We hire out lifting gear to glazing firms, and they keep asking for a vacuum lifter that hangs on a crane and can tilt and turn the pane under power.
We want about 60 a year for our hire fleet. It should be a middle-priced machine that our own depots can keep running.

1. Lift flat glass panes and insulating units of up to 400 kg, from 1.3 x 1.6 m to 3.0 x 2.2 m.
2. Cope with panes that bow by 5 mm, and with a grip up to 100 mm off the pane's middle.
3. Tilt the pane under power from upright to flat, glass underneath, within 25 s.
4. Turn it in its own plane, a quarter turn within 15 s, and never have to unwind.
5. Hang a 400 kg pane within 2 degrees of upright, and lay it level for setting down. No rigging changes between the two.
6. After any single leak or burst hose, still hold twice the rated load, upright and flat. The glass is wiped clean and dry first.
7. In a power cut, keep the grip for five minutes and sound an alarm. The return of power must neither grip nor release.
8. One slip of the hand must not release a pane.
9. One person steers it from up to 2.5 m away and can steady it by hand.
10. Hang from a 2 t shackle with a 16 mm pin.
11. Run from a 400 V, 16 A, five-pin site supply and draw no more than 1.1 kW.
12. Weigh no more than 190 kg.
13. Let our depots change worn gripping faces with hand tools, and buy drives, pump and electrics from catalogues.
14. Be fit to pass the type test of EN 13155.

The designer's answer:

**What the pane asks of the machine**

The rated pane weighs 400 x 9.81 = 3.92 kN. With one vacuum circuit lost, the rest must hold 7.85 kN. Gripped 100 mm off centre, the pane asks 3.92 x 0.1 = 392 N m of the rotation. Starting a 3.0 x 2.2 m pane in 0.5 s adds about 110 N m.

**Decisions**

1. **Eight pads in two circuits of four.** Four larger pads would leave two per circuit. To keep the area, each would need a sealing diameter of 280 x √2 = 396 mm, and a flat pane could still tip about the line between the two. With eight, each circuit surrounds the hub: the four corner pads are one, the inner and side pads the other. Over the pads the frame is 1,030 x 1,300 mm, so the smallest pane covers them even when gripped 100 mm off.

2. **Pads of 300 mm.** They seal on about 280 mm. At 60 kPa, one pulls 0.0616 m² x 60 = 3.7 kN, and four pull 14.8 kN. The EPDM lip and ribbed face are vulcanised on an aluminium disc and wrap round its edge, so that the rim can't peel. At 480 pads a year a compression mould is justified.

3. **Each pad floats 8 mm on a sprung stem.** Fixed pads would pull a bowed pane flat against their ribs and strain the glass. The 20 mm stem, of tempered stainless 431, slides in two plastic bushes. Its spring works from 4.5 to 12.5 mm of compression, at about 11.5 N/mm: 52 to 144 N.

4. **A welded frame, mostly of 50 x 50 x 3 tube.** The corner pads stand 554 - 145 = 409 mm outside the hub disc's edge. With twice the load flat, 100 mm off centre and on the corner circuit, one pad carries up to 2.9 kN. Even if one spoke bore that alone, it would see 2,880 x 409 / 7,970 mm³ = 148 N/mm² at the hub.

5. **Vacuum passes through the rotation axis.** Hoses looped round the joint would wind up. The spindle is solid but for two 9 mm ducts, with a two-passage rotary union behind and a port head in front. No cable crosses this joint. Two taper roller bearings, 60 x 95 x 23, carry the spindle back to back. The upright pane loads the front one with about 3.92 x 242 / 73 = 13 kN, a small part of its static rating.

6. **The tilt axis lies 200 mm behind the pads' lips, level with the hub.** An upright pane asks 3.92 x 0.2 = 785 N m, and the ramp adds 60, so the design load is 850 N m. With the pane 100 mm off centre, the peak is 3.92 x √(0.2² + 0.1²) = 877 N m. Ramp and pad frame bring that to about 990.

7. **Worm gearmotors with a last gear stage.** A linear actuator on a 150 mm crank would swing 110 degrees, and its lever would shrink to 150 x cos 55° = 86 mm at the ends. The load peaks near one end, so it would need about 10 kN there. A worm reducer straight on the pivot would have to bear the full 1,100 N m. Behind a 16-tooth pinion and a sector of an 80-tooth wheel it sees 220.
   - Tilt: 0.25 kW at 1,370 rpm is 1.74 N m. Through 3 x 100 x 5 = 1,500:1 at about 45% that gives 1,170 N m, rated 1,100, at 5.5 degrees/s.
   - Rotation: 3 x 80 x 5 = 1,200:1 gives 940 N m, limited to 600 for the reducer's sake, against 392 + 110 = 502 needed. Speed is 6.9 degrees/s.
   - Both motors have spring-applied brakes.

8. **The tilt pinion gets its own bush beside the teeth.** The teeth carry 1,100 / 0.16 = 6.9 kN, which would otherwise bend the shaft from the reducer. The pivots are 30 mm pins in greased bronze bushes. In the proof test, with twice the load upright and 100 mm to one side, the teeth press one pin with about 10 kN and the weight with 8. It bends at 18,000 x 18 / 2,610 mm³ = 124 N/mm².

9. **One eye, 90 mm ahead of the tilt axis.** Straight above the axis, the pane would pull the common centre up to 400 x 200 / 569 = 141 mm forward, a lean of some 12 degrees. Two eyes would mean re-rigging. So the lug is a gooseneck over the pad frame, which clears it by 15 mm upright and 11 mm at -2 degrees. Its neck bends at 5.6 kN x 60 / 8,120 mm³ = 41 N/mm². The tilt runs from -2 to 108 degrees to take out the remaining lean.

10. **Limit switches, then hard stops.** The switches trip 1.5 degrees early; the ramp uses 5.5 x 0.5 / 2 = 1.4. Stops stand one degree beyond. Their 30 mm square peg takes 1,700 / 0.115 = 14.8 kN at 108 N/mm².

11. **Separate reserves and latching valves.** Each circuit has a check valve, a 1.76 litre tank, a bistable valve and a filter; one dry vane pump serves both, each through a 1 mm nozzle. Spring-return valves would change state in a power cut; these stay as last thrown. Release takes two sunk keys, 286 mm apart, held together for 2 s. A battery-backed board, not yet designed in full, is to sound below 60 kPa.

**How 60 a year shapes the pieces**

- Frame, carrier and hanger: sawn S355 tube and laser-cut plate, welded. Castings would need patterns and still need machining.
- Bores that set bearings and gear centres: machined after welding, because welding pulls them.
- Gears, spindle and pins: 42CrMo4. Teeth are hobbed, bearing seats ground.
- Pad discs, manifolds and port head: 6061 aluminium, drilled in jigs.
- Guards and cabinet: laser-cut, folded or rolled sheet.
- Bought: reducers, motors, pump, union, valves, filters, bearings, fittings and all electrics but the alarm board.

**From welded frames to a tested lifter**

1. Weld and machine hanger, carrier and pad frame; paint.
2. Press in bushes, front bearing and seal; bolt on sector and gear guard.
3. Fit gear ring, spindle, port head, manifolds and pads to the pad frame, pass the spindle through the carrier, and set the bearings with the nut.
4. Fit union and rotation drive. The play of the drive's four outer holes sets the backlash.
5. Bolt the tilt drive to the hanger and pin the carrier in, then fit pinion, hood, switches and stop cover.
6. Press the nozzles into the pump's tee, then fit pump, filters, valves and cabinet.
7. Run the lines. Two hoses and one motor cable cross the tilt joint in slack loops.
8. Test earthing, leaks and twice the load on each circuit.

To change a pad, turn the frame until the stem's rear end can be reached past carrier and hanger. Then undo one screw and one hose clip.

**The brief, point by point**

1. *400 kg, pane sizes:* met by calculation. At -2 degrees a tall pane passes only 71 mm ahead of the eye's centre (110 - 9 - 8 - 22), so a bulky hook needs a sling that puts it above the pane's top.
2. *Bow and offset:* bow met in normal use, with 8 mm of float for 5; turning met, with 600 N m for 502. Tilting off centre isn't shown: 990 of 1,100 N m rests on my guess of 45%, and each 10 mm that a thick unit's middle lies further ahead adds some 35. The reducer's data must confirm it, or the motor must grow.
3. *Tilt:* met, about 21 s for the whole range.
4. *Turn:* met, about 14 s and endless. There is no angle sensor; the operator stops by eye.
5. *Hang:* to be tested with the pane gripped at its middle. I estimate 1.7 degrees at 400 kg with the pane's middle 200 mm ahead of the tilt axis, and level from 50 kg up. Each 10 mm further ahead adds 0.7 degrees, so thick insulating units of that weight miss it. For them the tilt must go beyond -2 degrees; how far has to be worked out, as it costs clearance at lug and hook. A pad stem that is pushed right in passes the lug by 31 mm upright, but at -3 degrees by only 31 - 554 x sin 3° = 2 mm, so the hanger must make room. Empty, it leans back 13 degrees at zero tilt and hangs 2 degrees off level at full tilt. Missed for a flat pane gripped 100 mm to one side: the common centre moves 400 x 100 / 569 = 70 mm, which is some 5 degrees, and the tilt can't take out a sideways lean. The operator must first turn the pane's middle to the front: 70 mm is less than the eye's 90, so the tilt can then level it.
6. *Twice the load on one circuit:*
   - Duration: to be tested. With wide lines, one burst hose would take the whole pump, and the sound circuit would live on its tank. So each tank's line has a 1 mm nozzle at the pump's end. An open line then lets in at most 0.785 mm² x 0.2 = 0.16 litres of free air a second. The pump draws 4 m³/h, or 1.11 litres a second; if that falls evenly to nothing at 85 kPa, it still draws 1.11 x (1 - 72 / 85) = 0.17 at 72 kPa. The bore is to be tested with the bought pump. An empty tank takes some 20 s to fill. After a burst the pane must still be set down at once.
   - Flat: to be tested. The worst pad carries 3.47 of 3.70 kN at 100 mm off centre, which holds only if the lip seals on at least 272 mm. That takes all four stems on their stops. A stiff, bowed pane can hang on two, at 7.85 / 2 = 3.92 kN each, or with 7.85 x 360 / 520 = 5.43 kN on one of them at 100 mm off centre, so the larger pads or deeper vacuum must cover this too.
   - Upright: to be tested. It needs a friction of 7.85 / 14.8 = 0.53 with the pane centred, and 0.72 on a side pad at 100 mm off. The second may fail, so heavy panes should be gripped near the middle. Before the mould is cut, larger pads, a deeper vacuum or both must bring the two figures below the friction measured on clean, dry glass. The grip 100 mm off also bends a side pad's stem at up to 196 N/mm², close to yield for soft 303; so the stems are of stainless 431, tempered to yield at 600 or more.
7. *Power cut:* latching met. The alarm is to be tested, since only the outline of its board is designed so far. Five minutes is to be tested too: from 65 to 60 kPa a tank alone absorbs 0.087 litres of free air, or 17 ml a minute.
8. *Release:* met. The two keys are 286 mm apart, beyond one hand's span (ISO 13851 asks for 260), and must be held for 2 s.
9. *One operator:* met, with a 3 m pendant lead and a guide bar.
10. *Shackle:* met, 18 mm eye.
11. *Supply:* inlet met; power to be measured with both drives and the pump running. Above 1.1 kW, the inverters must be interlocked to run one at a time.
12. *Mass:* met by calculation. The groups add up to 50 + 39 + 80 = 169 kg.
13. *Depot service:* met but for the alarm board, which is no catalogue part, so depots need a spare. A battery module and relays from the catalogue must replace it; their room in the cabinet has to be worked out. Price is not costed, and must be before release.
14. *EN 13155:* to be tested; upright friction decides the grip. The structure must also carry three times the load without dropping it. With the pane 100 mm off centre, that puts up to 3 x 877 = 2,631 N m on the tilt drive, whose peak is 1,700: its maker must confirm that it holds this at rest, or a stronger reducer must go in.

The model below still lacks the larger pads or deeper vacuum, the wider tilt range with a hanger that makes room for it, and the alarm from catalogue parts. I won't release it until pads, tilt range, tilt drive, hanger and alarm are settled and the price is costed.

design.py (build123d, millimetres) builds the pieces and their assembly, and ends with product, the parts list, where each made piece names the folder of its shop programs. Its other words: bodies: what moves as one, the first standing still; joins: how the copies of a body hold; joints: a tree, each at 0 in the pose drawn; stops: copies that meet at the end of a range; couples: gears, screws, belts and cables; springs: their two ends; cables: drawn only; order: each copy with the way it comes from, and how far; show: about six seconds of the product at work; stands: false if it is held, hung or bolted down; mounted: what a wall, door or bench holds; carries: the load of its use; yearly: how many are made in a year; spec: the ratings, loads, sizes and flows of such a product; drives: what moves each axis; tools: tool points with their payload; tolerances: datums, sizes and fits that matter, by piece. Part 1 of 5:

FILE: design.py
"""Eight-pad vacuum glass lifter, 400 kg, with powered tilt and rotation.

x runs to the right, y from the glass back into the machine, z up; heights count from the hub.
"""
import math
from collections import namedtuple

from build123d import *


HUB_Z = 650  # the hub above the lowest pad's rim
TILT_Y = 200  # tilt axis behind the glass
PAYLOAD = 400

# ---- Threads: name -> major diameter, pitch, tap drill
THREAD = {"M3": (3, 0.5, 2.5), "M4": (4, 0.7, 3.3), "M5": (5, 0.8, 4.2), "M6": (6, 1, 5), "M8": (8, 1.25, 6.8), "M10": (10, 1.5, 8.5),
          "M12": (12, 1.75, 10.2), "M12x1": (12, 1, 11), "M16x1.5": (16, 1.5, 14.5), "M22x1.5": (22, 1.5, 20.5),
          "M50x1.5": (50, 1.5, 48.5), "M60x2": (60, 2, 58), "G1/8": (9.73, 0.907, 8.8), "G1/4": (13.16, 1.337, 11.8), "G3/8": (16.66, 1.337, 15.25)}  # G: ISO 228 pipe threads

# ---- Pads
CORNER_X, CORNER_Z, SIDE_X, INNER_Z = 238, 500, 365, 260
PADS = [(-CORNER_X, CORNER_Z, 202), (CORNER_X, CORNER_Z, 118), (-CORNER_X, -CORNER_Z, 239), (CORNER_X, -CORNER_Z, 180),  # x, z, angle of the port
        (0, INNER_Z, 123), (0, -INNER_Z, 27), (-SIDE_X, 0, 63), (SIDE_X, 0, 31)]
PAD_D, LIP_ROOT_D, LIP_TIP = 300, 246, 2
RIB_Y, RIB_PITCH, RIB_FIRST, RIBS, GROOVE_W, GROOVE_DEEP = 9, 6, 12, 19, 4.4, 1
CHANNELS, CHANNEL_W, CHANNEL_DEEP = 6, 6, 2.5
DISC_D, DISC_Y, DISC_T, RIM_T, WRAP_W, WRAP_T = 250, 15, 6, 5, 6, 2.5  # backing disc, and the rubber round its edge
PORT_R, SCREEN_D, BOSS_SCREW_R = 75, 10, 24
BOSS_D, BOSS_H, STEM_D, STEM_FOOT_D, STEM_PLAY, STEM_TAP = 62, 14, 20, 22, 0.04, 20
PAD_FLOAT = 8
SPRING_D, SPRING_WIRE, SPRING_COILS, SPRING_FREE = 29, 3, 3.5, 36
SLEEVE_D, SLEEVE_BORE, SLEEVE_L, LINER_L, LINER_FLANGE, LINER_T = 30, 23, 54, 21.5, 30, 1.5

# ---- Pad frame
FRAME_Y, TUBE, TUBE_WALL, TUBE_R, STUB_W = 70, 50, 3, 4.5, 40
RAIL_X, SPLAY, SPOKE, SPOKE_START, OVERHANG, CAP_T, CAP_LAND, VENT_D = 160, 25, 24, 58, 25, 3, 2, 4
HUB_D, HUB_T, PILOT_D, HUB_BOLT_R = 290, 8, 70, 70
HUB_BOLT_ANGLES = (-32, -11, 11, 32, 148, 169, 191, 212)  # between the spokes
RING_BOLT_R, RING_BOLT_ANGLES, RING_DOWEL_ANGLES = 126, (42, 90, 138, 222, 270, 318), (25, 205)
MANIFOLD_X, MANIFOLD_Y, MANIFOLD_W, MANIFOLD_L, MANIFOLD_T = 112, 40, 42, 100, 36
MANIFOLD_PORT_DEEP, MANIFOLD_PITCH, BRACKET_T = 13, 24, 8
MANIFOLD_SCREWS, MANIFOLD_HOLE, MANIFOLD_SINK_D, MANIFOLD_SINK = ((-12, 38), (12, -38)), 5.5, 10, 8
HEAD_D, HEAD_L, HEAD_FLANGE_D, HEAD_FLANGE_T, HEAD_PORT, HEAD_SCREW_R, HEAD_ANGLE, DUCT_R = 46, 68, 68, 8, 59, 28.5, 12, 9.5
TIE_W, TIE_T = 5, 1.2
HOSE_D, CLEAR_D = 13, 18  # outside; their bores are 8 and 12
SEAM_GAP = 0.3

# ---- Rotation joint
RING_M, RING_Z, TURN_PINION_Z, RING_T, RING_BORE, RING_PLAY = 2.5, 130, 26, 15, 230, 0.12
FLANGE_D, FLANGE_T, SPINDLE_D, SPIGOT_D, SEAL_SEAT_D, SPIGOT, SPIGOT_PLAY = 164, 14, 60, 40, 70, 3, 0.05
DUCT_D, PORT_D, PORT_SCREW_ANGLES = 9, 7, (40, 140, 220, 320)  # the screws of head and union fit only where the ducts meet
PORT_SEAL_BORE, PORT_SEAL_WIRE, PORT_SEAL_SET = 11, 2, 1.5  # O-ring 11 x 2, squeezed by a quarter
BEARING_OD, BEARING_T, CUP_T, BEARING_GAP, SEAL_T, BEARING_PRESS, BEARING_SLIDE = 95, 23, 17.5, 50, 10, 0.03, 0.02  # 32012 X
HOUSING_Y, HOUSING_D, HOUSING_NECK_D, HOUSING_BORE, SEAL_RING_T, NUT_D, NUT_T = 146, 114, 112, 87, 13, 80, 16
UNION_D, UNION_L, UNION_FLANGE_D, UNION_FLANGE_T, UNION_SCREW_R, UNION_ARM, UNION_PORT = 40, 81, 58, 8, 25, 72, 10
GUARD_R, GUARD_BORE, GUARD_T, GUARD_DEEP, PINION_GUARD_R, GUARD_SCREW = 188, 180, 1.5, 21, 43, (80, 60)
MESH_GAP = 2  # between a guard and the teeth that pass it
DRIVE_LEAN = 4  # the rotation drive rises toward its cowl
MOUNT_XS, MOUNT_YS, MOUNT_EDGE, MOUNT_HOLE, MOUNT_BORE, MOUNT_WASHER_T = (-45, 55), (-107, 84), 12, 10, 60, 2  # the rotation drive's screws, from its pinion

# ---- Carrier
FRONT_PLATE_Y, FRONT_PLATE_T, REAR_PLATE_Y, REAR_PLATE_T, CHEEK_X, CHEEK_T = 148, 8, 244, 6, 95, 10
FRONT_PLATE = [(112, 84), (-112, 84), (-112, -150), (-90, -320), (90, -320), (112, -150)]
REAR_PLATE_TOP, REAR_PLATE_FOOT, SHAFT_HOLE_D = 70, -86, 74
CLIP_X, CLIP_Z, CLIP_GRIP, MOTOR_CABLE_D = 66, -40, 1.8, 9  # the clip of the rotation motor's cable
CHEEK = [(-44, 78), (52, 78), (92, 42), (92, -50), (62, -108), (-34, -146), (-44, -146)]  # from the tilt axis: back, up
PIVOT_D, PIVOT_PLAY, PIVOT_BOSS_D, PIVOT_BOSS_X, PIVOT_BOSS_L = 30, 0.1, 52, 89, 50  # half of the play goes as a bush is pressed in
Bush = namedtuple("Bush", "bore od length flange lip")
PIVOT_BUSH, PINION_BUSH, BUSH_PRESS = Bush(PIVOT_D, 36, 32, 48, 3.5), Bush(44, 50, 12, 58, 2), 0.05  # the pinion's key passes through its bush
PINION_PLAY = 0.2  # enough for what is left of the offset between bush and reducer
SECTOR_M, SECTOR_Z, TILT_PINION_Z, SECTOR_T, SECTOR_SHIFT, SECTOR_PLAY = 4, 80, 16, 20, 0.3, 0.2
SECTOR_TEETH, SECTOR_HUB_R = (-16, 11), 40  # first and last tooth
SECTOR_BOLT_R, SECTOR_BOLT_ANGLES, SECTOR_DOWEL_R, SECTOR_DOWEL_ANGLES = 76, (-37, -11, 11, 37), 76, (-24, 24)
TILT_MIN, TILT_MAX, OVERRUN, MESH_ANGLE = -2, 108, 1, 42.5  # the range beyond 0 and 90 takes out the lean on the hook
PEG_W, PEG_R, PEG_ANGLE, PEG_L, EAR_ROOT, EAR_TIP = 30, 115, 80, 52, 96, 127  # square stop, between two ears of the right cheek
COVER_W, COVER_L, COVER_SCREW = 38, 100, 8  # the cover over it
TARGETS = ((84, 14.5, TILT_MIN), (105, -75, TILT_MAX))  # radius, angle, and the tilt at which its switch brings the drive to rest
SWITCH_LEAD, SWITCH_SLOT = 6.5, 4  # a switch trips at its target's edge, and can be set so far to each side
RUN_ON = 1.5  # degrees that the tilt runs on down its ramp, once a switch has tripped
TARGET_WASHER_T = 1.6  # under each target, to keep the cheek out of the switches' free zone
HANDLE_D, HANDLE_X, HANDLE_Z, HANDLE_LEAN, HANDLE_FOOT, HANDLE_BEND, HANDLE_R, HANDLE_L, HANDLE_EDGE = 18, -72, -195, 3, 62, 27, 50, 315, 1.5

# ---- Bought drives: worm reducers, helical pre-stage, IEC 71 B5 brake motor
Reducer = namedtuple("Reducer", "centres side foot spigot bolt_r bolt hollow bore key hub race inlet clock ratio spacer")
TILT_BOX = Reducer(90, 67, 72, 110, 65, "M10", 70, 35, (10, 8, 5, 70), 50, 80, 143, 225, 100, 12)  # key: DIN 6885 width, height, depth, length
TURN_BOX = Reducer(63, 50, 49, 80, 47.5, "M8", 56, 25, (8, 7, 4, 56), 40, 68, 114, 0, 80, 20)
STAGE_L, STAGE_OFFSET, STAGE_RATIO, STAGE_FLANGE_D, STAGE_BOLT_R, BOX_FLANGE_T = 150, 40, 3, 138, 57.5, 8
MOTOR_FLANGE_D, MOTOR_FLANGE_T, MOTOR_BOLT_R, MOTOR_SPIGOT, MOTOR_SHAFT_D, MOTOR_SHAFT_L = 160, 10, 65, 110, 14, 30  # IEC 71 B5
MOTOR_D, MOTOR_L, MOTOR_BARREL_D, MOTOR_NECK, COWL_START, MOTOR_RPM = 136, 220, 116, 38, 162, 1370
TERMINAL_W, TERMINAL_Z, TERMINAL_Y, TERMINAL_LID = 80, 78, 86, 26
PINION_OVER, END_WASHER_T, END_WASHER_OVER, LOCK_WASHER_T, DOWEL_PRESS, LEAD_IN = 2, 5, 9, 2.5, 0.02, 0.5

# ---- Hanger
LEG_X, LEG_W, HANGER_Y, HANGER_DEEP = 170, 50, 165, 100
LEG_FOOT, LEG_MITRE = -29, 5  # the foot rises toward the back, clear of the gear guard at full tilt
BEAM_TOP, BEAM_H, BEAM_WALL, BEAM_R = 516, 150, 4, 8
LEG_BOSS_D, LEG_BOSS_L, PIN_L, KEEPER_T, KEEPER_PIN_R, KEEPER_BOSS_R = 54, 54, 90, 6, 10, 21
LUG_T, LUG_TOP, LUG_R = 15, 655, 20
LUG_FRONT, LUG_NOSE, LUG_CHIN = -30, -110, 598  # from the tilt axis; the pad frame turns under the nose, and the pads ahead of it
EYE_D, EYE_AT = 18, (-90, 625)  # for the 16 mm pin of a 2 t shackle, EN 13889
GUSSET_T, GUSSET_W, GUSSET_H, SNIPE = 6, 94, 72, (28, 12, 11)
BOX_PLATE_T, BOX_PLATE_R, STEADY_T, STEADY_W, STEADY_TAIL, SWITCH_PLATE_T = 8, 82, 12, 72, 41, 12
TILT_SPACER_D, TILT_PILOT_DEEP = 148, 5
SWITCH_PLATE = [(50, -28), (104, -8), (110, 70), (60, 150), (-28, 150), (-28, 76), (50, 60)]  # from the tilt axis: back, up
HOOD_X, HOOD_MOUTH, HOOD_H, HOOD_SCREW = -98, 32, 90, 22
CHANNEL_H, CHANNEL_LEG, CHANNEL_WALL, CHANNEL_FROM, CHANNEL_TO, CHANNEL_ZS, CABINET_BOLT_XS = 44, 25, 3, 147, 487, (504, 201), (222, 472)
TANK_X, TANK_L, TANK_H, TANK_W, TANK_Z, TANK_CAP_T, TANK_HEAD_T = 215, 206, 200, 50, 122, 4, 8
TANK_SWITCH_Z, TANK_VALVE_Z, TANK_CHECK_Z, TANK_DRAIN_Z, CHECK_DIPS, SWITCH_RISES = 170, 130, 82, 36, (28, -35), (45, 35)
SHELF_W, SHELF_L, SHELF_T, SHELF_SIDE, SHELF_Z = 260, 200, 3, 46, 374
PUMP_Y, PUMP_FEET, PUMP_AXIS, PUMP_HEAD_X, PUMP_PORT, PUMP_EXHAUST = 355, (62, 45), 76, 110, (-20, 92), (28, 92)
FILTER_AT, FILTER_W, FILTER_HEAD, FILTER_SCREW, FILTER_ELBOW_H = ((0, 296), (20, 380)), 50, 30, 15, 16
HOSE_CLIP_Y, LOOP_Y = 453, 580  # the clips of the union's hoses, and how far back their loops reach

# ---- Cabinet; inside it x runs to the left, y up and z back from its front wall
CABINET_X, CABINET_Y, CABINET_Z, CABINET_W, CABINET_H, CABINET_DEEP, SKIN = 347, 290, 400, 300, 430, 180, 1.5
LID_RIM, LID_PLAY, GASKET_T, GASKET_SET, GASKET_W = 26, 2.5, 5, 1.5, 9
PANEL_W, PANEL_TOP, PANEL_FOOT, PANEL_T, POST_L = 270, 200, -185, 5, 12
CABINET_EARTH, LID_EARTH = (0, -200), (-20, 20)
LID_POSTS, PANEL_SCREWS = [(126, 191), (126, -166)], [(-126, 191), (-126, -166)]  # the lid is screwed shut on its free side
PANEL_POSTS = LID_POSTS + PANEL_SCREWS
HINGE_X, HINGE_Z, HINGE_YS, HINGE_L, HINGE_D, HINGE_LEAF, HINGE_PIN, LID_OPENS = -160, 157, (150, -150), 50, 10, 20, 5, 120
LOOM_AT, LOOM_W, LOOM_T, LOOM_H, LOOM_PITCH = (-114, 50), 36, 10, 62, (12, 14)  # the clamp of the lines that cross to the lid
LOOM_WAYS = {"gauge 2": (-1, 1, 6), "gauge 1": (0, 1, 6), "earth": (1, 1, 3), "mains out": (0, 2, 7), "mains in": (-1, 3, 7),  # column, row, diameter
             "Alarm lamp": (-1, 4, 4), "Sounder": (0, 4, 4), "Ready lamp": (1, 4, 4)}
RAIL_YS, DIN_L, DIN_SCREW_X = (135, -115), 250, 110
INVERTERS, INVERTER_SCREW = ((90, 10), (12, 10)), 68
BOARD_AT, BOARD_W, BOARD_L, BOARD_T, BOARD_HOLE, BOARD_POST = (-82, 10), 80, 110, 1.6, (35, 50), 8
BOARD_PLUGS = {"supply": (21, -46), "switch 2": (7, -46), "switch 1": (-7, -46), "armed": (-21, -46), "Ready lamp": (20, 46), "Sounder": (0, 46), "Alarm lamp": (-20, 46)}
VALVES = ((406.5, 411, 0), (300, 282.5, 90))  # x, z, angle
VALVE_L, VALVE_W, VALVE_T, VALVE_PORT_Z, VALVE_TANK_X, VALVE_PAD_X, VALVE_SCREWS = 66, 58, 34, 21, -4, -19, ((-5, 21), (10, -21))
VALVE_VENT_X, BREATHER_L = 11, 10  # the third port, which lets air in to the pads on release
INLET_X, INLET_DEEP, INLET_SCREW, INLET_HOLE = -100, 55, 30, 50  # IEC 60309, 16 A
FLOOR_DEEP, ROW_X = 36, 68  # the terminal row, and the glands that face it
WALL_GLANDS = {"pump": (160, 138), "sense 2": (-45, 138), "sense 1": (-75, 138), "tilt motor": (-105, 118), "turn motor": (-118, 84),  # height, depth
               "valve 1": (-97, FLOOR_DEEP), "valve 2": (-128, FLOOR_DEEP), "tank 1": (-150, 66), "tank 2": (-186, 66)}
FLOOR_GLANDS = {"limit 1": (95, FLOOR_DEEP), "limit 2": (122, FLOOR_DEEP), "pendant": (-93, 146)}
GAUGES, LAMPS, SOUNDER, MAIN_SWITCH = ((-20, 160), (-95, 160)), ((-20, 95), (-100, 100)), (-62, 104), (-75, -50)  # on the lid
HOLSTER_AT, HOLSTER_W, HOLSTER_H, HOLSTER_DEEP, PENDANT = (72, -165), 76, 80, 52, (70, 360, 46)

# ---- Sizes that follow from the above
FRAME_MID, FRAME_BACK = FRAME_Y + TUBE / 2, FRAME_Y + TUBE
RAIL_HALF = CORNER_Z - (CORNER_X - RAIL_X) / math.tan(math.radians(SPLAY))
SPLAY_PAD = (CORNER_X - RAIL_X) / math.sin(math.radians(SPLAY))
SPOKE_END = (INNER_Z - TUBE / 2) / math.cos(math.radians(SPOKE))
DISC_BACK = DISC_Y + DISC_T
SLEEVE_Y = FRAME_MID - SLEEVE_L / 2
STEM_L = SLEEVE_Y + SLEEVE_L + LINER_T - DISC_BACK
SPRING_L = SLEEVE_Y - LINER_T - DISC_BACK - BOSS_H
FLANGE_Y = FRAME_BACK + HUB_T
SEAT_L = SEAL_T + 2 + BEARING_T
HOUSING_L = 2 * SEAT_L + BEARING_GAP
CONE_Y = HOUSING_Y + SEAL_T + 2
SEAL_RING_Y = CONE_Y + 2 * BEARING_T + BEARING_GAP
NUT_Y = SEAL_RING_Y + SEAL_RING_T
SPINDLE_END = NUT_Y + NUT_T + 2
TURN_CENTRES = RING_M * (RING_Z + TURN_PINION_Z) / 2
TILT_CENTRES = SECTOR_M * (SECTOR_Z + TILT_PINION_Z) / 2
TURN_BOX_Y = FRONT_PLATE_Y + FRONT_PLATE_T + TURN_BOX.spacer + TURN_BOX.side
LEG_IN, LEG_OUT, HANGER_BACK = LEG_X - LEG_W / 2, LEG_X + LEG_W / 2, HANGER_Y + HANGER_DEEP
TILT_BOX_X = -(LEG_OUT + BOX_PLATE_T + TILT_BOX.spacer + TILT_BOX.side)
CHEEK_OUT = CHEEK_X + CHEEK_T
LID_Z = CABINET_DEEP + GASKET_T - GASKET_SET + SKIN
PANEL_Z = SKIN + POST_L + PANEL_T
LID_POST_L = LID_Z - SKIN - PANEL_Z

X, Y, Z = Vector(1, 0, 0), Vector(0, 1, 0), Vector(0, 0, 1)
BASE = (Align.CENTER, Align.CENTER, Align.MIN)
CUT = Mode.SUBTRACT


# ---------------------------------------------------------------- features
def polar(radius, *angles):
    return [(radius * math.cos(math.radians(a)), radius * math.sin(math.radians(a))) for a in angles]


def turned(points, angle):
    return [tuple(Vector(p).rotate(Axis.Z, angle))[:2] for p in points]


def corners(x, y):
    return [(x, y), (-x, y), (-x, -y), (x, -y)]


def square_on(radius, turn=0):
    return polar(radius, *range(45 + turn, 405 + turn, 90))


def rod(d, start, end, at=(0, 0), mode=Mode.ADD, plane=Plane.XY):
    """A cylinder along the plane's normal."""
    with Locations(plane.location * Pos(*at, min(start, end))):
        Cylinder(d / 2, abs(end - start), align=BASE, mode=mode)


def block(xs, ys, zs, mode=Mode.ADD, r=0):
    """A box between two values on each axis, with its upright edges rounded by r."""
    with BuildSketch(Plane.XY.offset(min(zs))) as section:
        with Locations((sum(xs) / 2, sum(ys) / 2)):
            size = abs(xs[1] - xs[0]), abs(ys[1] - ys[0])
            RectangleRounded(*size, r) if r else Rectangle(*size)
    extrude(section.sketch, abs(zs[1] - zs[0]), mode=mode)


def both(size):
    return -size / 2, size / 2


def outline(points, r=0, plane=Plane.XY):
    """A polygon; its corners are rounded by r."""
    with BuildSketch(plane) as sketch:
        area = sum(a[0] * b[1] - a[1] * b[0] for a, b in zip(points, [*points[1:], points[0]]))
        Polygon(*(points if area > 0 else points[::-1]), align=None)
        if r:
            fillet(sketch.vertices(), r)
    return sketch.sketch


def spin(profile, mode=Mode.ADD):
    """Revolves (radius, height) points about z."""
    revolve(outline(profile, plane=Plane.XZ), Axis.Z, mode=mode)


def hexagon(flats, start, end, mode=Mode.ADD):
    extrude(outline(polar(flats / math.sqrt(3), *range(0, 360, 60)), plane=Plane.XY.offset(start)), end - start, mode=mode)


def pierce(points, d, thickness):
    for point in points:
        rod(d, 0, thickness, point, CUT)


def bore(d, thickness, top):
    """A machined seat through a plate, with a lead-in at its top or at its underside."""
    mouth, far, inward = (thickness, 0, -1) if top else (0, thickness, 1)
    spin([(0, far), (d / 2, far), (d / 2, mouth + inward * LEAD_IN), (d / 2 + LEAD_IN, mouth), (0, mouth)], CUT)


def drilled(at, d, depth, along=-Z, **more):
    """One hole of a drilling plan; more: ream, countersink."""
    return dict(at=list(at), along=list(along), d=d, depth=depth, **more)


def tapped(at, thread, depth, along=-Z, drill=None):
    major, pitch, core = THREAD[thread]
    return drilled(at, core, drill or depth + 3 * pitch, along, tap=major, tap_depth=depth, pitch=pitch)


def tapped_through(points, thread, thickness):
    return [tapped((*p, thickness), thread, thickness + 2.5 * THREAD[thread][1]) for p in points]


def reamed_through(points, d, thickness):
    return [drilled((*p, thickness), round(d) - 0.2, thickness + 4, ream=d) for p in points]


def drill(plan):
    """Cuts the holes of a drilling plan, each with its drill point, thread and countersink."""
    for hole in plan:
        plane, r = Plane(hole["at"], z_dir=hole["along"]), hole.get("ream", hole["d"]) / 2
        wall = [(r, 0), (r, hole["depth"])]
        if "tap" in hole:
            wall = [(hole["tap"] / 2, 0), (hole["tap"] / 2, hole["tap_depth"]), (r, hole["tap_depth"]), wall[1]]
        if "countersink" in hole:
            wall = [(hole["countersink"] / 2, 0), (r, hole["countersink"] / 2 - r), wall[1]]
        profile = outline([(0, 0), *wall, (0, hole["depth"] + 0.6 * r)], plane=Plane.XZ)
        revolve(plane.location * profile, Axis(plane.origin, plane.z_dir), mode=CUT)


def ring_profile(od, bore, length, edge=0.5):
    """A plain ring from z = 0, all four edges chamfered."""
    r, b = od / 2, bore / 2
    return [(b + edge, 0), (r - edge, 0), (r, edge), (r, length - edge), (r - edge, length), (b + edge, length), (b, length - edge), (b, edge)]


def pin_profile(d, length, edge=1):
    return [(0, 0), (d / 2 - edge, 0), (d / 2, edge), (d / 2, length - edge), (d / 2 - edge, length), (0, length)]


def toothed(module, teeth, shift=0, backlash=0):
    """Involute spur teeth, 20 degrees, with the root radius that the hob leaves; one of them is centred on +x."""
    pressure, pitch = math.radians(20), module * teeth / 2
    base, tip, root = pitch * math.cos(pressure), pitch + module * (1 + shift), pitch - module * (1.25 - shift)
    involute = lambda angle: math.tan(angle) - angle
    thick = module * (math.pi / 2 + 2 * shift * math.tan(pressure)) - backlash
    half = lambda r: math.degrees(thick / 2 / pitch + involute(pressure) - involute(math.acos(min(base / r, 1))))
    low = max(base, root)
    flank = (low, 0.6 * low + 0.4 * tip, tip)
    at = lambda r, side, step=0: polar(r, 360 * step / teeth + side * half(r))[0]
    edges = [Edge.make_three_point_arc(at(root, 1), at(root, 0, 0.5), at(root, -1, 1)), Edge.make_line(at(tip, 1), at(tip, -1, 1))]
    for side, step in ((1, 0), (-1, 1)):
        edges += [Edge.make_three_point_arc(*[at(r, side, step) for r in flank])]
        edges += [Edge.make_line(at(low, side, step), at(root, side, step))] if root < low else []
    gap = Face(Wire(edges))
    gap = gap.fillet_2d(0.35 * module, [corner for corner in gap.vertices() if Vector(corner).length < root + 0.01])
    one = [*gap.edges().sort_by(lambda edge: edge.center().length)[:-1], Edge.make_three_point_arc(at(tip, -1), at(tip, 0), at(tip, 1))]
    wheel = Face(Wire([edge.rotate(Axis.Z, 360 * k / teeth) for k in range(teeth) for edge in one]))
    return wheel if wheel.normal_at().Z > 0 else -wheel


def tray(width, length, t, radius, walls):
    """A folded sheet on z = 0; walls gives the height of the wall on each side that has one ("+x", "-y" ...). Corners are relieved."""
    zone = radius + t
    reach = {side: (width if side[1] == "x" else length) / 2 - zone * (side in walls) for side in ("+x", "+y", "-x", "-y")}
    block((-reach["-x"], reach["+x"]), (-reach["-y"], reach["+y"]), (0, t))
    sides = list(reach)
    for k, side in enumerate(sides):
        if side in walls:
            before, after = sides[k - 1], sides[(k + 1) % 4]
            start, end = reach[before] - t * (before in walls), reach[after] - t * (after in walls)
            with BuildSketch(Plane.XZ.offset(-end)) as bend:
                with Locations((reach[side], zone)):
                    Circle(zone)
                    Circle(radius, mode=CUT)
                    Rectangle(zone, zone, align=(Align.MIN, Align.MAX), mode=Mode.INTERSECT)
                with Locations((reach[side] + radius, zone)):
                    Rectangle(t, walls[side] - zone, align=(Align.MIN, Align.MIN))
            extrude(Rot(0, 0, 90 * k) * bend.sketch, start + end)
            ear = radius + t - SEAM_GAP  # above the relief the wall reaches on to its neighbour
            with Locations(Rot(0, 0, 90 * k) * Pos(reach[side] + radius, -start - ear * (before in walls), zone + t)):
                Box(t, start + end + ear * ((before in walls) + (after in walls)), walls[side] - zone - t, align=(Align.MIN,) * 3)


Tube = namedtuple("Tube", "w h wall r start end mitres holes", defaults=((0, 0), ()))  # along z; holes: (x, z, diameter) through h


def hollow_section(tube):
    with BuildSketch(Plane.XY.offset(tube.start - tube.w)) as section:
        RectangleRounded(tube.w, tube.h, tube.r)
        RectangleRounded(tube.w - 2 * tube.wall, tube.h - 2 * tube.wall, tube.r - tube.wall, mode=CUT)
    extrude(section.sketch, tube.end - tube.start + 2 * tube.w)
    for z, mitre, keep in zip((tube.start, tube.end), tube.mitres, (Keep.TOP, Keep.BOTTOM)):
        split(bisect_by=Plane((0, 0, z), z_dir=(-math.tan(math.radians(mitre)), 0, 1)), keep=keep)
    for x, z, d in tube.holes:
        rod(d, -tube.h, tube.h, (x, z), CUT, Plane.XZ)


def end_plate(w, h, thickness):
    """Closes a tube's end, with a land for the weld."""
    block(both(w - 2 * CAP_LAND), both(h - 2 * CAP_LAND), (0, thickness), r=3)


def cap_plate(w, h):
    end_plate(w, h, CAP_T)
    pierce([(0, 0)], VENT_D, CAP_T)


def clip_arm(d):
    """From the middle of a P-clip for that diameter to its screw."""
    return d / 2 + 8.5


# ---------------------------------------------------------------- pads
BOSS_SCREWS = polar(BOSS_SCREW_R, *range(0, 360, 360 // CHANNELS))


def make_pad_rubber():
    """Lip, ribbed face and rim, vulcanised on the backing disc; the rim wraps round the disc's edge, so that it can't peel."""
    rim, wrap = DISC_D / 2 + RIM_T, DISC_D / 2 - WRAP_W
    face = [(0, RIB_Y)]
    for r in range(RIB_FIRST, RIB_FIRST + RIBS * RIB_PITCH, RIB_PITCH):
        face += [(r - GROOVE_W / 2, RIB_Y), (r, RIB_Y + GROOVE_DEEP), (r + GROOVE_W / 2, RIB_Y)]
    lip = [(LIP_ROOT_D / 2, RIB_Y), (PAD_D / 2 - 1, 0), (PAD_D / 2, 0), (PAD_D / 2, LIP_TIP), (rim + 1, DISC_Y - 2)]
    last = RIB_FIRST + (RIBS - 1) * RIB_PITCH
    with BuildPart() as pad:
        spin([*face, *lip, (rim, DISC_BACK + WRAP_T), (wrap, DISC_BACK + WRAP_T), (wrap, DISC_BACK), (DISC_D / 2, DISC_BACK), (DISC_D / 2, DISC_Y), (0, DISC_Y)])
        with BuildSketch(Plane.XY.offset(RIB_Y)):
            with PolarLocations((BOSS_SCREW_R + last) / 2, CHANNELS):
                Rectangle(last - BOSS_SCREW_R + 1, CHANNEL_W)
            Rectangle(2 * BOSS_SCREW_R, CHANNEL_W)
        extrude(amount=CHANNEL_DEEP, mode=CUT)
        pierce([(0, 0)], 15, DISC_Y)
        pierce(BOSS_SCREWS, 8.8, DISC_Y)
        pierce([(PORT_R, 0)], SCREEN_D - 0.3, DISC_Y)
    return pad.part


DISC_PLAN = [*tapped_through([(PORT_R, 0)], "G1/4", DISC_T), *[drilled((*p, DISC_T), 4.5, DISC_T + 2) for p in BOSS_SCREWS]]


def make_backing_disc():
    with BuildPart() as disc:
        rod(DISC_D, 0, DISC_T)
        pierce([(0, 0)], 9, DISC_T)
        drill(DISC_PLAN)
    return disc.part


BOSS_PROFILE = ring_profile(BOSS_D, STEM_FOOT_D, BOSS_H)
BOSS_PLAN = tapped_through(BOSS_SCREWS, "M4", BOSS_H)


def make_pad_boss():
    with BuildPart() as boss:
        spin(BOSS_PROFILE)
        drill(BOSS_PLAN)
    return boss.part


STEM_R, STEM_FOOT_R, STEM_STOP = (STEM_D - STEM_PLAY) / 2, (STEM_FOOT_D - STEM_PLAY) / 2, BOSS_H + SPRING_L - PAD_FLOAT  # the shoulder ends the float
STEM_PROFILE = [(0, 0), (STEM_FOOT_R - 1, 0), (STEM_FOOT_R, 1), (STEM_FOOT_R, STEM_STOP), (STEM_R, STEM_STOP), (STEM_R, STEM_L - 1), (STEM_R - 1, STEM_L), (0, STEM_L)]
STEM_PLAN = [tapped((0, 0, STEM_L), "M8", STEM_TAP), tapped((0, 0, 0), "M8", STEM_TAP, Z)]


def make_pad_stem():
    with BuildPart() as stem:
        spin(STEM_PROFILE)
        drill(STEM_PLAN)
    return stem.part


def make_pad_spring():
    with BuildPart() as spring:
        rod(SPRING_D, 0, SPRING_L)
        pierce([(0, 0)], SPRING_D - 2 * SPRING_WIRE, SPRING_L)
    return spring.part


SLEEVE_PROFILE = ring_profile(SLEEVE_D - 0.1, SLEEVE_BORE, SLEEVE_L)


def make_sleeve():
    with BuildPart() as sleeve:
        spin(SLEEVE_PROFILE)
    return sleeve.part


# ---------------------------------------------------------------- pad frame
RAIL = Tube(TUBE, TUBE, TUBE_WALL, TUBE_R, -RAIL_HALF, RAIL_HALF, (SPLAY / 2, -SPLAY / 2))
SPLAY_ARM = RAIL._replace(start=0, end=SPLAY_PAD + OVERHANG, mitres=(SPLAY / 2, 0), holes=[(0, SPLAY_PAD, SLEEVE_D)])
SPOKE_TUBE = RAIL._replace(start=SPOKE_START, end=SPOKE_END, mitres=(0, SPOKE))
CROSS_TUBE = RAIL._replace(start=TUBE / 2 - RAIL_X, end=RAIL_X - TUBE / 2, mitres=(0, 0), holes=[(0, 0, SLEEVE_D)])
STUB = RAIL._replace(w=STUB_W, start=RAIL_X + TUBE / 2, end=SIDE_X + OVERHANG, mitres=(0, 0), holes=[(0, SIDE_X, SLEEVE_D)])


def make_rail():
    with BuildPart() as rail:
        hollow_section(RAIL)
    return rail.part


def make_splay_arm():
    with BuildPart() as arm:
        hollow_section(SPLAY_ARM)
    return arm.part


def make_spoke():
    with BuildPart() as spoke:
        hollow_section(SPOKE_TUBE)
    return spoke.part


def make_cross_tube():
    with BuildPart() as tube:
        hollow_section(CROSS_TUBE)
    return tube.part


def make_stub():
    with BuildPart() as stub:
        hollow_section(STUB)
    return stub.part


def make_tube_cap():
    with BuildPart() as cap:
        cap_plate(TUBE, TUBE)
    return cap.part


def make_stub_cap():
    with BuildPart() as cap:
        cap_plate(STUB_W, TUBE)
    return cap.part


HUB_BOLTS, RING_BOLTS, RING_DOWELS = polar(HUB_BOLT_R, *HUB_BOLT_ANGLES), polar(RING_BOLT_R, *RING_BOLT_ANGLES), polar(RING_BOLT_R, *RING_DOWEL_ANGLES)
RING_DOWEL_HOLE = 8 - DOWEL_PRESS  # reamed through disc and ring together, with the ring bolted on true to the pilot
HUB_PLAN = reamed_through(RING_DOWELS, RING_DOWEL_HOLE, HUB_T)


def make_hub_disc():
    with BuildPart() as disc:
        rod(HUB_D, 0, HUB_T)
        bore(PILOT_D, HUB_T, top=False)
        pierce(HUB_BOLTS, 13, HUB_T)
        pierce(RING_BOLTS, 9, HUB_T)
        drill(HUB_PLAN)
    return disc.part


RING_PLAN = [*tapped_through(RING_BOLTS, "M8", RING_T), *reamed_through(RING_DOWELS, RING_DOWEL_HOLE, RING_T)]


def make_gear_ring():
    with BuildPart() as ring:
        extrude(toothed(RING_M, RING_Z, backlash=RING_PLAY), RING_T)
        pierce([(0, 0)], RING_BORE, RING_T)
        drill(RING_PLAN)
    return ring.part


BRACKET_PLAN = tapped_through(MANIFOLD_SCREWS, "M5", BRACKET_T)


def make_manifold_bracket():
    with BuildPart() as bracket:
        block((-MANIFOLD_W / 2, RAIL_X - TUBE / 2 - MANIFOLD_X), both(MANIFOLD_L), (0, BRACKET_T), r=1)
        drill(BRACKET_PLAN)
    return bracket.part


MANIFOLD_PORT_Z = MANIFOLD_T - MANIFOLD_PORT_DEEP
MANIFOLD_PORTS = [((0, MANIFOLD_L / 2, MANIFOLD_PORT_Z), Y), *[((-MANIFOLD_W / 2, k * MANIFOLD_PITCH, MANIFOLD_PORT_Z), -X) for k in (1, 0, -1)],
                  ((0, -MANIFOLD_L / 2, MANIFOLD_PORT_Z), -Y)]
MANIFOLD_PLAN = [*[tapped(at, "G1/4", 11, -out, 14 if out.Y else MANIFOLD_W / 2 - 1) for at, out in MANIFOLD_PORTS], drilled(MANIFOLD_PORTS[0][0], 9, MANIFOLD_L - 10, -Y)]


def make_manifold():
    """One gallery from end to end, and three ports into it from the side."""
    with BuildPart() as manifold:
        block(both(MANIFOLD_W), both(MANIFOLD_L), (0, MANIFOLD_T))
        drill(MANIFOLD_PLAN)
        pierce(MANIFOLD_SCREWS, MANIFOLD_HOLE, MANIFOLD_T)
        for at in MANIFOLD_SCREWS:
            rod(MANIFOLD_SINK_D, MANIFOLD_T - MANIFOLD_SINK, MANIFOLD_T, at, CUT)
    return manifold.part


HEAD_SCREWS, DUCTS = polar(HEAD_SCREW_R, *PORT_SCREW_ANGLES), polar(DUCT_R, 90, 270)
SPIGOT_SEAT, PORT_SEAL_D, PORT_SEAL_FLOOR = SPIGOT + 0.1, PORT_SEAL_BORE + 2 * PORT_SEAL_WIRE, SPIGOT + PORT_SEAL_SET
HEAD_PROFILE = [(0, 0), (HEAD_FLANGE_D / 2 - 0.5, 0), (HEAD_FLANGE_D / 2, 0.5), (HEAD_FLANGE_D / 2, HEAD_FLANGE_T - 0.5), (HEAD_FLANGE_D / 2 - 0.5, HEAD_FLANGE_T),
                (HEAD_D / 2, HEAD_FLANGE_T), (HEAD_D / 2, HEAD_L - 2), (HEAD_D / 2 - 2, HEAD_L), (0, HEAD_L)]
HEAD_PLAN = [*[drilled((*p, PORT_SEAL_FLOOR), PORT_D, HEAD_PORT - PORT_SEAL_FLOOR, Z) for p in DUCTS],
             *[tapped((0, s * HEAD_D / 2, HEAD_PORT), "G1/8", 9, -s * Y, HEAD_D / 2 - DUCT_R - 1) for s in (1, -1)],
             *[drilled((*p, 0), 4.5, HEAD_FLANGE_T + 1, Z) for p in HEAD_SCREWS], *[drilled((*p, HEAD_L), 3, 3) for p in polar(DUCT_R, 18, 138)]]


def port_face():
    """A seat for the spindle's spigot, with a pocket for the O-ring of each duct."""
    spin([(0, 0), (SPIGOT_D / 2 + LEAD_IN, 0), (SPIGOT_D / 2, LEAD_IN), (SPIGOT_D / 2, SPIGOT_SEAT), (0, SPIGOT_SEAT)], CUT)
    pierce(DUCTS, PORT_SEAL_D, PORT_SEAL_FLOOR)


def make_port_head():
    """Turns the two ducts of the spindle out toward the manifolds."""
    with BuildPart() as head:
        spin(HEAD_PROFILE)
        port_face()
        drill(HEAD_PLAN)
    return head.part


# ---------------------------------------------------------------- rotation joint
SPINDLE_L, SPINDLE_SHOULDER, SPINDLE_RELIEF = SPINDLE_END - FLANGE_Y, CONE_Y - FLANGE_Y, NUT_Y - FLANGE_Y - 5
RELIEF_D, RELIEF_W = 57, 4
UNION_SCREWS = polar(UNION_SCREW_R, *PORT_SCREW_ANGLES)
SPIGOT_R, SPINDLE_ENDS = (SPIGOT_D - SPIGOT_PLAY) / 2, (-HUB_T - SPIGOT, SPINDLE_L + SPIGOT)
CONE_SEAT_R, CUP_SEAT_R = (SPINDLE_D + BEARING_PRESS) / 2, (BEARING_OD - BEARING_PRESS) / 2
SLIDE_SEAT_R = (SPINDLE_D - BEARING_SLIDE) / 2  # the rear cone slides, for the nut to set it
SPINDLE_PROFILE = [
    (0, SPINDLE_ENDS[0]), (SPIGOT_R - 0.5, SPINDLE_ENDS[0]), (SPIGOT_R, SPINDLE_ENDS[0] + 0.5), (SPIGOT_R, -HUB_T),
    (PILOT_D / 2 - 1.03, -HUB_T), (PILOT_D / 2 - 0.03, 1 - HUB_T), (PILOT_D / 2 - 0.03, 0),
    (FLANGE_D / 2 - 1, 0), (FLANGE_D / 2, 1), (FLANGE_D / 2, FLANGE_T - 1), (FLANGE_D / 2 - 1, FLANGE_T),
    (SEAL_SEAT_D / 2 + 2, FLANGE_T), (SEAL_SEAT_D / 2, FLANGE_T + 2), (SEAL_SEAT_D / 2, SPINDLE_SHOULDER - 1), (SEAL_SEAT_D / 2 - 1, SPINDLE_SHOULDER),
    (CONE_SEAT_R, SPINDLE_SHOULDER), (CONE_SEAT_R, SPINDLE_SHOULDER + BEARING_T), (SLIDE_SEAT_R, SPINDLE_SHOULDER + BEARING_T + 1), (SLIDE_SEAT_R, SPINDLE_RELIEF),
    (SPINDLE_D / 2, SPINDLE_RELIEF + 1), (SPINDLE_D / 2, SPINDLE_L - 1.5), (SPINDLE_D / 2 - 1.5, SPINDLE_L),
    (SPIGOT_R, SPINDLE_L), (SPIGOT_R, SPINDLE_ENDS[1] - 0.5), (SPIGOT_R - 0.5, SPINDLE_ENDS[1]), (0, SPINDLE_ENDS[1])]
SPINDLE_PLAN = [*[tapped((*p, 0), "M12", FLANGE_T + 4, Z) for p in HUB_BOLTS], *[tapped((*p, SPINDLE_L), "M4", 11) for p in turned(UNION_SCREWS, -HEAD_ANGLE)],
                *[tapped((*p, -HUB_T), "M4", 11, Z) for p in turned(HEAD_SCREWS, -HEAD_ANGLE)],
                *[drilled((*p, end), DUCT_D, (SPINDLE_ENDS[1] - SPINDLE_ENDS[0] + 1) / 2, inward)
                  for p in turned(DUCTS, -HEAD_ANGLE) for end, inward in zip(SPINDLE_ENDS, (Z, -Z))]]


def make_spindle():
    """Solid but for the duct of each vacuum circuit, which is drilled from both ends."""
    with BuildPart() as spindle:
        spin(SPINDLE_PROFILE)
        r, root, end = SPINDLE_D / 2, RELIEF_D / 2, SPINDLE_RELIEF + RELIEF_W
        spin([(root, SPINDLE_RELIEF), (r, SPINDLE_RELIEF), (r, end), (root, end)], CUT)  # relief of the M60 x 2 thread
        drill(SPINDLE_PLAN)
    return spindle.part


SEAL_RING_PROFILE = ring_profile(SEAL_SEAT_D, SPINDLE_D + 0.05, SEAL_RING_T, 1)


def make_seal_ring():
    with BuildPart() as ring:
        spin(SEAL_RING_PROFILE)
    return ring.part


HOUSING_STEPS = (FRONT_PLATE_Y + FRONT_PLATE_T - HOUSING_Y, REAR_PLATE_Y - HOUSING_Y)
HOUSING_PROFILE = [(BEARING_OD / 2 + 1, 0), (HOUSING_NECK_D / 2 - 0.5, 0), (HOUSING_NECK_D / 2, 0.5), (HOUSING_NECK_D / 2, HOUSING_STEPS[0]), (HOUSING_D / 2, HOUSING_STEPS[0]),
                   (HOUSING_D / 2, HOUSING_STEPS[1]), (HOUSING_NECK_D / 2, HOUSING_STEPS[1]), (HOUSING_NECK_D / 2, HOUSING_L - 1), (HOUSING_NECK_D / 2 - 1, HOUSING_L),
                   (BEARING_OD / 2 + 1, HOUSING_L), (CUP_SEAT_R, HOUSING_L - 1), (CUP_SEAT_R, HOUSING_L - SEAT_L), (HOUSING_BORE / 2, HOUSING_L - SEAT_L),
                   (HOUSING_BORE / 2, SEAT_L), (CUP_SEAT_R, SEAT_L), (CUP_SEAT_R, 1)]


def make_bearing_housing():
    with BuildPart() as housing:
        spin(HOUSING_PROFILE)
    return housing.part


def pinion_profile(box, tip_d, face, neck_d, neck):
    """Teeth from z = 0, a neck up to the reducer's hollow shaft, and the keyed end inside it."""
    end, r = face + neck + 2 * box.hollow - 2, box.bore / 2 - 0.01
    return [(0, 0), (tip_d / 2 - 0.5, 0), (tip_d / 2, 0.5), (tip_d / 2, face), (neck_d / 2, face), (neck_d / 2, face + neck - 1), (neck_d / 2 - 1, face + neck),
            (r, face + neck), (r, end - 1), (r - 1, end), (0, end)]


Pinion = namedtuple("Pinion", "box module teeth shift play face neck_d neck")
TURN_PINION = Pinion(TURN_BOX, RING_M, TURN_PINION_Z, 0, RING_PLAY, RING_T + PINION_OVER, 34, TURN_BOX_Y - TURN_BOX.hollow - FLANGE_Y - RING_T - PINION_OVER / 2)
TILT_PINION = Pinion(TILT_BOX, SECTOR_M, TILT_PINION_Z, SECTOR_SHIFT, SECTOR_PLAY, SECTOR_T + 2 * PINION_OVER, PINION_BUSH.bore - PINION_PLAY,
                     -TILT_BOX_X - TILT_BOX.hollow - CHEEK_OUT - SECTOR_T - PINION_OVER)


def pinion_blank(p):
    return pinion_profile(p.box, p.module * (p.teeth + 2 + 2 * p.shift), p.face, p.neck_d, p.neck)


def pinion_plan(p):
    return [tapped((0, 0, pinion_blank(p)[-1][1]), "M10", 22)]


def key_middle(p):
    return p.face + p.neck + p.box.hollow


def pinion_shaft(p):
    blank, (width, _, depth, length) = pinion_blank(p), p.box.key
    extrude(toothed(p.module, p.teeth, p.shift, p.play), p.face)
    rod(p.neck_d, p.face, blank[-1][1])
    spin(blank, Mode.INTERSECT)
    with BuildSketch(Plane.YZ.offset(p.box.bore / 2 - depth)) as keyseat:
        with Locations((0, key_middle(p))):
            SlotOverall(length, width, rotation=90)
    extrude(keyseat.sketch, depth, mode=CUT)
    drill(pinion_plan(p))


def make_turn_pinion():
    with BuildPart() as shaft:
        pinion_shaft(TURN_PINION)
    return shaft.part


def make_tilt_pinion():
    with BuildPart() as shaft:
        pinion_shaft(TILT_PINION)
    return shaft.part


def make_end_washer():
    with BuildPart() as washer:
        rod(TILT_BOX.bore + END_WASHER_OVER, 0, END_WASHER_T)
        pierce([(0, 0)], 11, END_WASHER_T)
    return washer.part


MOUNTS = [(x, y) for x in MOUNT_XS for y in MOUNT_YS]
TURN_SPACER_PLAN = [*[drilled((*p, TURN_BOX.spacer), 9, TURN_BOX.spacer + 3, countersink=18) for p in square_on(TURN_BOX.bolt_r)],
                    *[drilled((*p, TURN_BOX.spacer), MOUNT_HOLE, TURN_BOX.spacer + 3) for p in MOUNTS]]
TILT_BOLTS, TILT_BOLT_HOLE = square_on(TILT_BOX.bolt_r), 11
TILT_SPACER_PLAN = [drilled((*p, TILT_BOX.spacer), TILT_BOLT_HOLE, TILT_BOX.spacer + 4) for p in TILT_BOLTS]
RECESS_D, RECESS_DEEP = TURN_BOX.spigot + 0.1, SPIGOT + 0.5


def make_turn_spacer():
    """Stays on the reducer and is screwed on from behind; the play of its four outer holes sets the backlash."""
    with BuildPart() as mount:
        block(*[(low - MOUNT_EDGE, high + MOUNT_EDGE) for low, high in (MOUNT_XS, MOUNT_YS)], (0, TURN_BOX.spacer), r=MOUNT_EDGE)
        pierce([(0, 0)], MOUNT_BORE, TURN_BOX.spacer)
        pierce([(0, 0)], RECESS_D, RECESS_DEEP)
        drill(TURN_SPACER_PLAN)
    return mount.part


def make_tilt_spacer():
    """Welded on the gearbox plate; its face and pilot set the reducer in line with the pinion's bush."""
    r, top = TILT_BOX.spigot / 2, TILT_BOX.spacer
    with BuildPart() as ring:
        rod(TILT_SPACER_D, 0, top)
        spin([(0, 0), (r - 1, 0), (r - 1, top - TILT_PILOT_DEEP), (r, top - TILT_PILOT_DEEP), (r, top - LEAD_IN), (r + LEAD_IN, top), (0, top)], CUT)
        drill(TILT_SPACER_PLAN)
    return ring.part


TURN_AXIS = polar(TURN_CENTRES, DRIVE_LEAN - 90)[0]
GUARD_SCREWS = corners(*GUARD_SCREW)
TURN_MOUNTS = [(TURN_AXIS[0] + x, TURN_AXIS[1] + y) for x, y in turned(MOUNTS, DRIVE_LEAN)]
RING_CLEAR_R = RING_M * (RING_Z / 2 + 1) + MESH_GAP
# The ring's band ends on the pinion's, and that runs on to the ring's teeth: with its cover it shuts the mesh in.
GUARD_GAP = 0.1 + math.degrees(math.acos((GUARD_R ** 2 + TURN_CENTRES ** 2 - PINION_GUARD_R ** 2) / (2 * GUARD_R * TURN_CENTRES)))
PINION_GUARD_GAP = math.degrees(math.acos((PINION_GUARD_R ** 2 + TURN_CENTRES ** 2 - RING_CLEAR_R ** 2) / (2 * PINION_GUARD_R * TURN_CENTRES)))


def make_guard_plate():
    with BuildPart() as plate:
        rod(2 * GUARD_R + 2, 0, GUARD_T)
        rod(2 * PINION_GUARD_R + 2, 0, GUARD_T, TURN_AXIS)
        pierce([(0, 0)], GUARD_BORE, GUARD_T)
        pierce([TURN_AXIS], SHAFT_HOLE_D, GUARD_T)
        pierce(GUARD_SCREWS, 5.5, GUARD_T)
        pierce(TURN_MOUNTS[1::2], MOUNT_HOLE, GUARD_T)  # clear of the screws' tips
    return plate.part


def make_pinion_cover():
    with BuildPart() as cover:
        with BuildSketch() as shape:
            Circle(PINION_GUARD_R + 1)
            with Locations((TURN_CENTRES, 0)):
                Circle(RING_CLEAR_R, mode=CUT)
            fillet(shape.vertices().group_by(Axis.X)[-1], 2)
        extrude(amount=GUARD_T)
    return cover.part


def band(radius, gap):
    """A rolled strip, open by gap degrees to each side of +x."""
    section = outline([(radius - GUARD_T, 0), (radius, 0), (radius, GUARD_DEEP), (radius - GUARD_T, GUARD_DEEP)], plane=Plane.XZ)
    revolve(Rot(0, 0, gap) * section, Axis.Z, 360 - 2 * gap)


def make_guard_band():
    with BuildPart() as strip:
        band(GUARD_R, GUARD_GAP)
    return strip.part


def make_pinion_band():
    with BuildPart() as strip:
        band(PINION_GUARD_R, PINION_GUARD_GAP)
    return strip.part


# ---------------------------------------------------------------- carrier
FRONT_PLATE_PLAN = [*tapped_through(GUARD_SCREWS, "M5", FRONT_PLATE_T), *tapped_through(TURN_MOUNTS, "M8", FRONT_PLATE_T)]


def make_front_plate():
    with BuildPart() as plate:
        extrude(outline(FRONT_PLATE, 12), FRONT_PLATE_T)
        pierce([(0, 0)], HOUSING_NECK_D + 0.4, FRONT_PLATE_T)
        pierce([TURN_AXIS], SHAFT_HOLE_D, FRONT_PLATE_T)
        drill(FRONT_PLATE_PLAN)
    return plate.part


REAR_PLATE_PLAN = [*tapped_through([(0, -UNION_ARM)], "M8", REAR_PLATE_T), *tapped_through([(CLIP_X + clip_arm(MOTOR_CABLE_D), CLIP_Z)], "M5", REAR_PLATE_T)]


def make_rear_plate():
    with BuildPart() as plate:
        block(both(2 * CHEEK_X), (REAR_PLATE_FOOT, REAR_PLATE_TOP), (0, REAR_PLATE_T), r=1)
        pierce([(0, 0)], HOUSING_NECK_D + 0.4, REAR_PLATE_T)
        drill(REAR_PLATE_PLAN)
    return plate.part


SECTOR_BOLTS, SECTOR_DOWELS = polar(SECTOR_BOLT_R, *SECTOR_BOLT_ANGLES), polar(SECTOR_DOWEL_R, *SECTOR_DOWEL_ANGLES)
TARGET_SPOTS = [polar(r, angle)[0] for r, angle, _ in TARGETS]
SECTOR_CHEEK_PLAN = [*tapped_through(SECTOR_BOLTS, "M10", CHEEK_T), *[drilled((*p, CHEEK_T), 10, CHEEK_T + 4) for p in SECTOR_DOWELS]]
STOP_CHEEK_PLAN = tapped_through(TARGET_SPOTS, "M8", CHEEK_T)
FRONT_EAR = turned([(EAR_TIP, PEG_W / 2), (EAR_ROOT, PEG_W / 2)], PEG_ANGLE - TILT_MIN + OVERRUN)
REAR_EAR = turned([(EAR_ROOT, -PEG_W / 2), (EAR_TIP, -PEG_W / 2)], PEG_ANGLE - TILT_MAX - OVERRUN)

STOP_CHEEK = [(CHEEK[0][0], EAR_TIP - 6), *FRONT_EAR, CHEEK[1], *polar(EAR_ROOT, 35, 15, -5, -22), *REAR_EAR, *polar(EAR_TIP + 4, -52), *CHEEK[4:]]


def cheek(points):
    extrude(outline(points, 2), CHEEK_T)
    pierce([(0, 0)], PIVOT_BOSS_D + 0.2, CHEEK_T)


def make_sector_cheek():
    with BuildPart() as plate:
        cheek(CHEEK)
        drill(SECTOR_CHEEK_PLAN)
    return plate.part


def make_stop_cheek():
    """Should a limit switch fail, one of its ears meets the peg flat, just beyond the range."""
    with BuildPart() as plate:
        cheek(STOP_CHEEK)
        drill(STOP_CHEEK_PLAN)
    return plate.part


PEG_PLAN = [tapped((0, s * COVER_SCREW, 0), "M5", 11, Z) for s in (1, -1)]
COVER_HOLES = [((PEG_W - COVER_W) / 2, s * COVER_SCREW) for s in (1, -1)]


def make_stop_peg():
    """Bears the drive's peak torque: 15 kN, 110 N/mm2 at its root."""
    with BuildPart() as peg:
        block(both(PEG_W), both(PEG_W), (0, PEG_L))
        drill(PEG_PLAN)
    return peg.part


def make_stop_cover():
    """With the switch plate it shuts in the places where the ears close on the peg."""
    with BuildPart() as cover:
        tray(COVER_W, COVER_L, GUARD_T, GUARD_T, {"+x": PEG_L - SWITCH_PLATE_T})
        pierce(COVER_HOLES, 5.5, GUARD_T)
    return cover.part


PIVOT_BOSS_PROFILE = ring_profile(PIVOT_BOSS_D - 0.05, PIVOT_BUSH.od, PIVOT_BOSS_L, 1)


def make_pivot_boss():
    with BuildPart() as boss:
        spin(PIVOT_BOSS_PROFILE)
    return boss.part


def bush_profile(bush):
    """The flange stands on z = 0, the pressed body runs down from it."""
    b, r, f = bush.bore / 2, (bush.od + BUSH_PRESS) / 2, bush.flange / 2
    return [(b + 0.5, -bush.length), (r - 0.5, -bush.length), (r, 1 - bush.length), (r, 0), (f, 0), (f, bush.lip), (b + 0.5, bush.lip), (b, bush.lip - 0.5),
            (b, 0.5 - bush.length)]


def make_pivot_bush():
    with BuildPart() as bush:
        spin(bush_profile(PIVOT_BUSH))
    return bush.part


PINION_BUSH_PLAN = [drilled(((PINION_BUSH.od + BUSH_PRESS) / 2, 0, -STEADY_T / 2), 4, 5, -X)]


def make_pinion_bush():
    """Its grease hole lies under the steady plate's nipple, on the side that the teeth don't load."""
    with BuildPart() as bush:
        spin(bush_profile(PINION_BUSH))
        drill(PINION_BUSH_PLAN)
    return bush.part


SECTOR_PLAN = [*[drilled((*p, SECTOR_T), 11, SECTOR_T + 4) for p in SECTOR_BOLTS], *[drilled((*p, SECTOR_T), 10, SECTOR_T + 4) for p in SECTOR_DOWELS]]
SECTOR_TIP_R = SECTOR_M * (SECTOR_Z / 2 + 1 - SECTOR_SHIFT)


def sector_plate(wheel):
    """The part of a wheel that the tilt uses, with its hub; it ends in the middle of a gap on each side."""
    first, last = (SECTOR_TEETH[0] - 0.5) * 360 / SECTOR_Z, (SECTOR_TEETH[1] + 0.5) * 360 / SECTOR_Z
    rim = SECTOR_TIP_R - 5 * SECTOR_M
    fan = [*polar(SECTOR_HUB_R, first - 70), *polar(rim, first), *polar(2 * rim, first, 0, last), *polar(rim, last), *polar(SECTOR_HUB_R, last + 70)]
    with BuildSketch() as plate:
        add(wheel)
        add(outline(fan), mode=Mode.INTERSECT)
        Circle(SECTOR_HUB_R + 1)
    return plate.sketch


def make_sector():
    with BuildPart() as sector:
        extrude(sector_plate(toothed(SECTOR_M, SECTOR_Z, -SECTOR_SHIFT, SECTOR_PLAY)), SECTOR_T)
        bore(PIVOT_BOSS_D, SECTOR_T, top=True)
        drill(SECTOR_PLAN)
    return sector.part


def make_handle():
    """Guide bar: its foot lies on the front plate, the rest leans back."""
    with BuildPart() as bar:
        with BuildLine() as path:
            foot = Line((0, 0), (HANDLE_FOOT, 0))
            knee = JernArc(foot @ 1, foot % 1, HANDLE_R, HANDLE_BEND)
            PolarLine(knee @ 1, HANDLE_L, HANDLE_BEND)
        with BuildSketch(Plane.YZ):
            Circle(HANDLE_D / 2)
        sweep(path=path.wire())
        chamfer([e for f in bar.faces().filter_by(GeomType.PLANE) for e in f.edges()], HANDLE_EDGE)
    return bar.part


# ---------------------------------------------------------------- hanger
LEG_PIVOT = TILT_Y - HANGER_Y - HANGER_DEEP / 2
BEAM = Tube(HANGER_DEEP, BEAM_H, BEAM_WALL, BEAM_R, -LEG_OUT, LEG_OUT)
LEG = Tube(HANGER_DEEP, LEG_W, TUBE_WALL, TUBE_R, LEG_FOOT, BEAM_TOP - BEAM_H, (LEG_MITRE, 0), [(LEG_PIVOT, 0, LEG_BOSS_D + 0.1)])
TANK = Tube(TANK_W, TANK_H, TUBE_WALL, TUBE_R, 0, TANK_L)


def make_beam():
    with BuildPart() as beam:
        hollow_section(BEAM)
    return beam.part


def make_leg():
    with BuildPart() as leg:
        hollow_section(LEG)
    return leg.part


def make_beam_cap():
    with BuildPart() as cap:
        cap_plate(HANGER_DEEP, BEAM_H)
    return cap.part


def make_leg_cap():
    with BuildPart() as cap:
        cap_plate(HANGER_DEEP, LEG_W)
    return cap.part


def make_lug():
    """One eye for every pose. It reaches forward over the pad frame, toward the centre of gravity of lifter and pane."""
    back = HANGER_BACK - TILT_Y
    with BuildPart() as lug:
        with BuildSketch() as plate:
            add(outline([(LUG_FRONT, BEAM_TOP), (back, BEAM_TOP), (back, LUG_TOP), (LUG_NOSE, LUG_TOP), (LUG_NOSE, LUG_CHIN), (LUG_FRONT, LUG_CHIN)]))
            fillet(plate.vertices().sort_by(Axis.Y)[2:], LUG_R)
        extrude(amount=LUG_T)
        pierce([EYE_AT], EYE_D, LUG_T)
    return lug.part


def make_gusset():
    foot, neck, high = SNIPE
    with BuildPart() as gusset:
        extrude(outline([(foot, 0), (GUSSET_W, 0), (GUSSET_W, 3), (3, GUSSET_H), (0, GUSSET_H), (0, high), (neck, high)]), GUSSET_T)
    return gusset.part
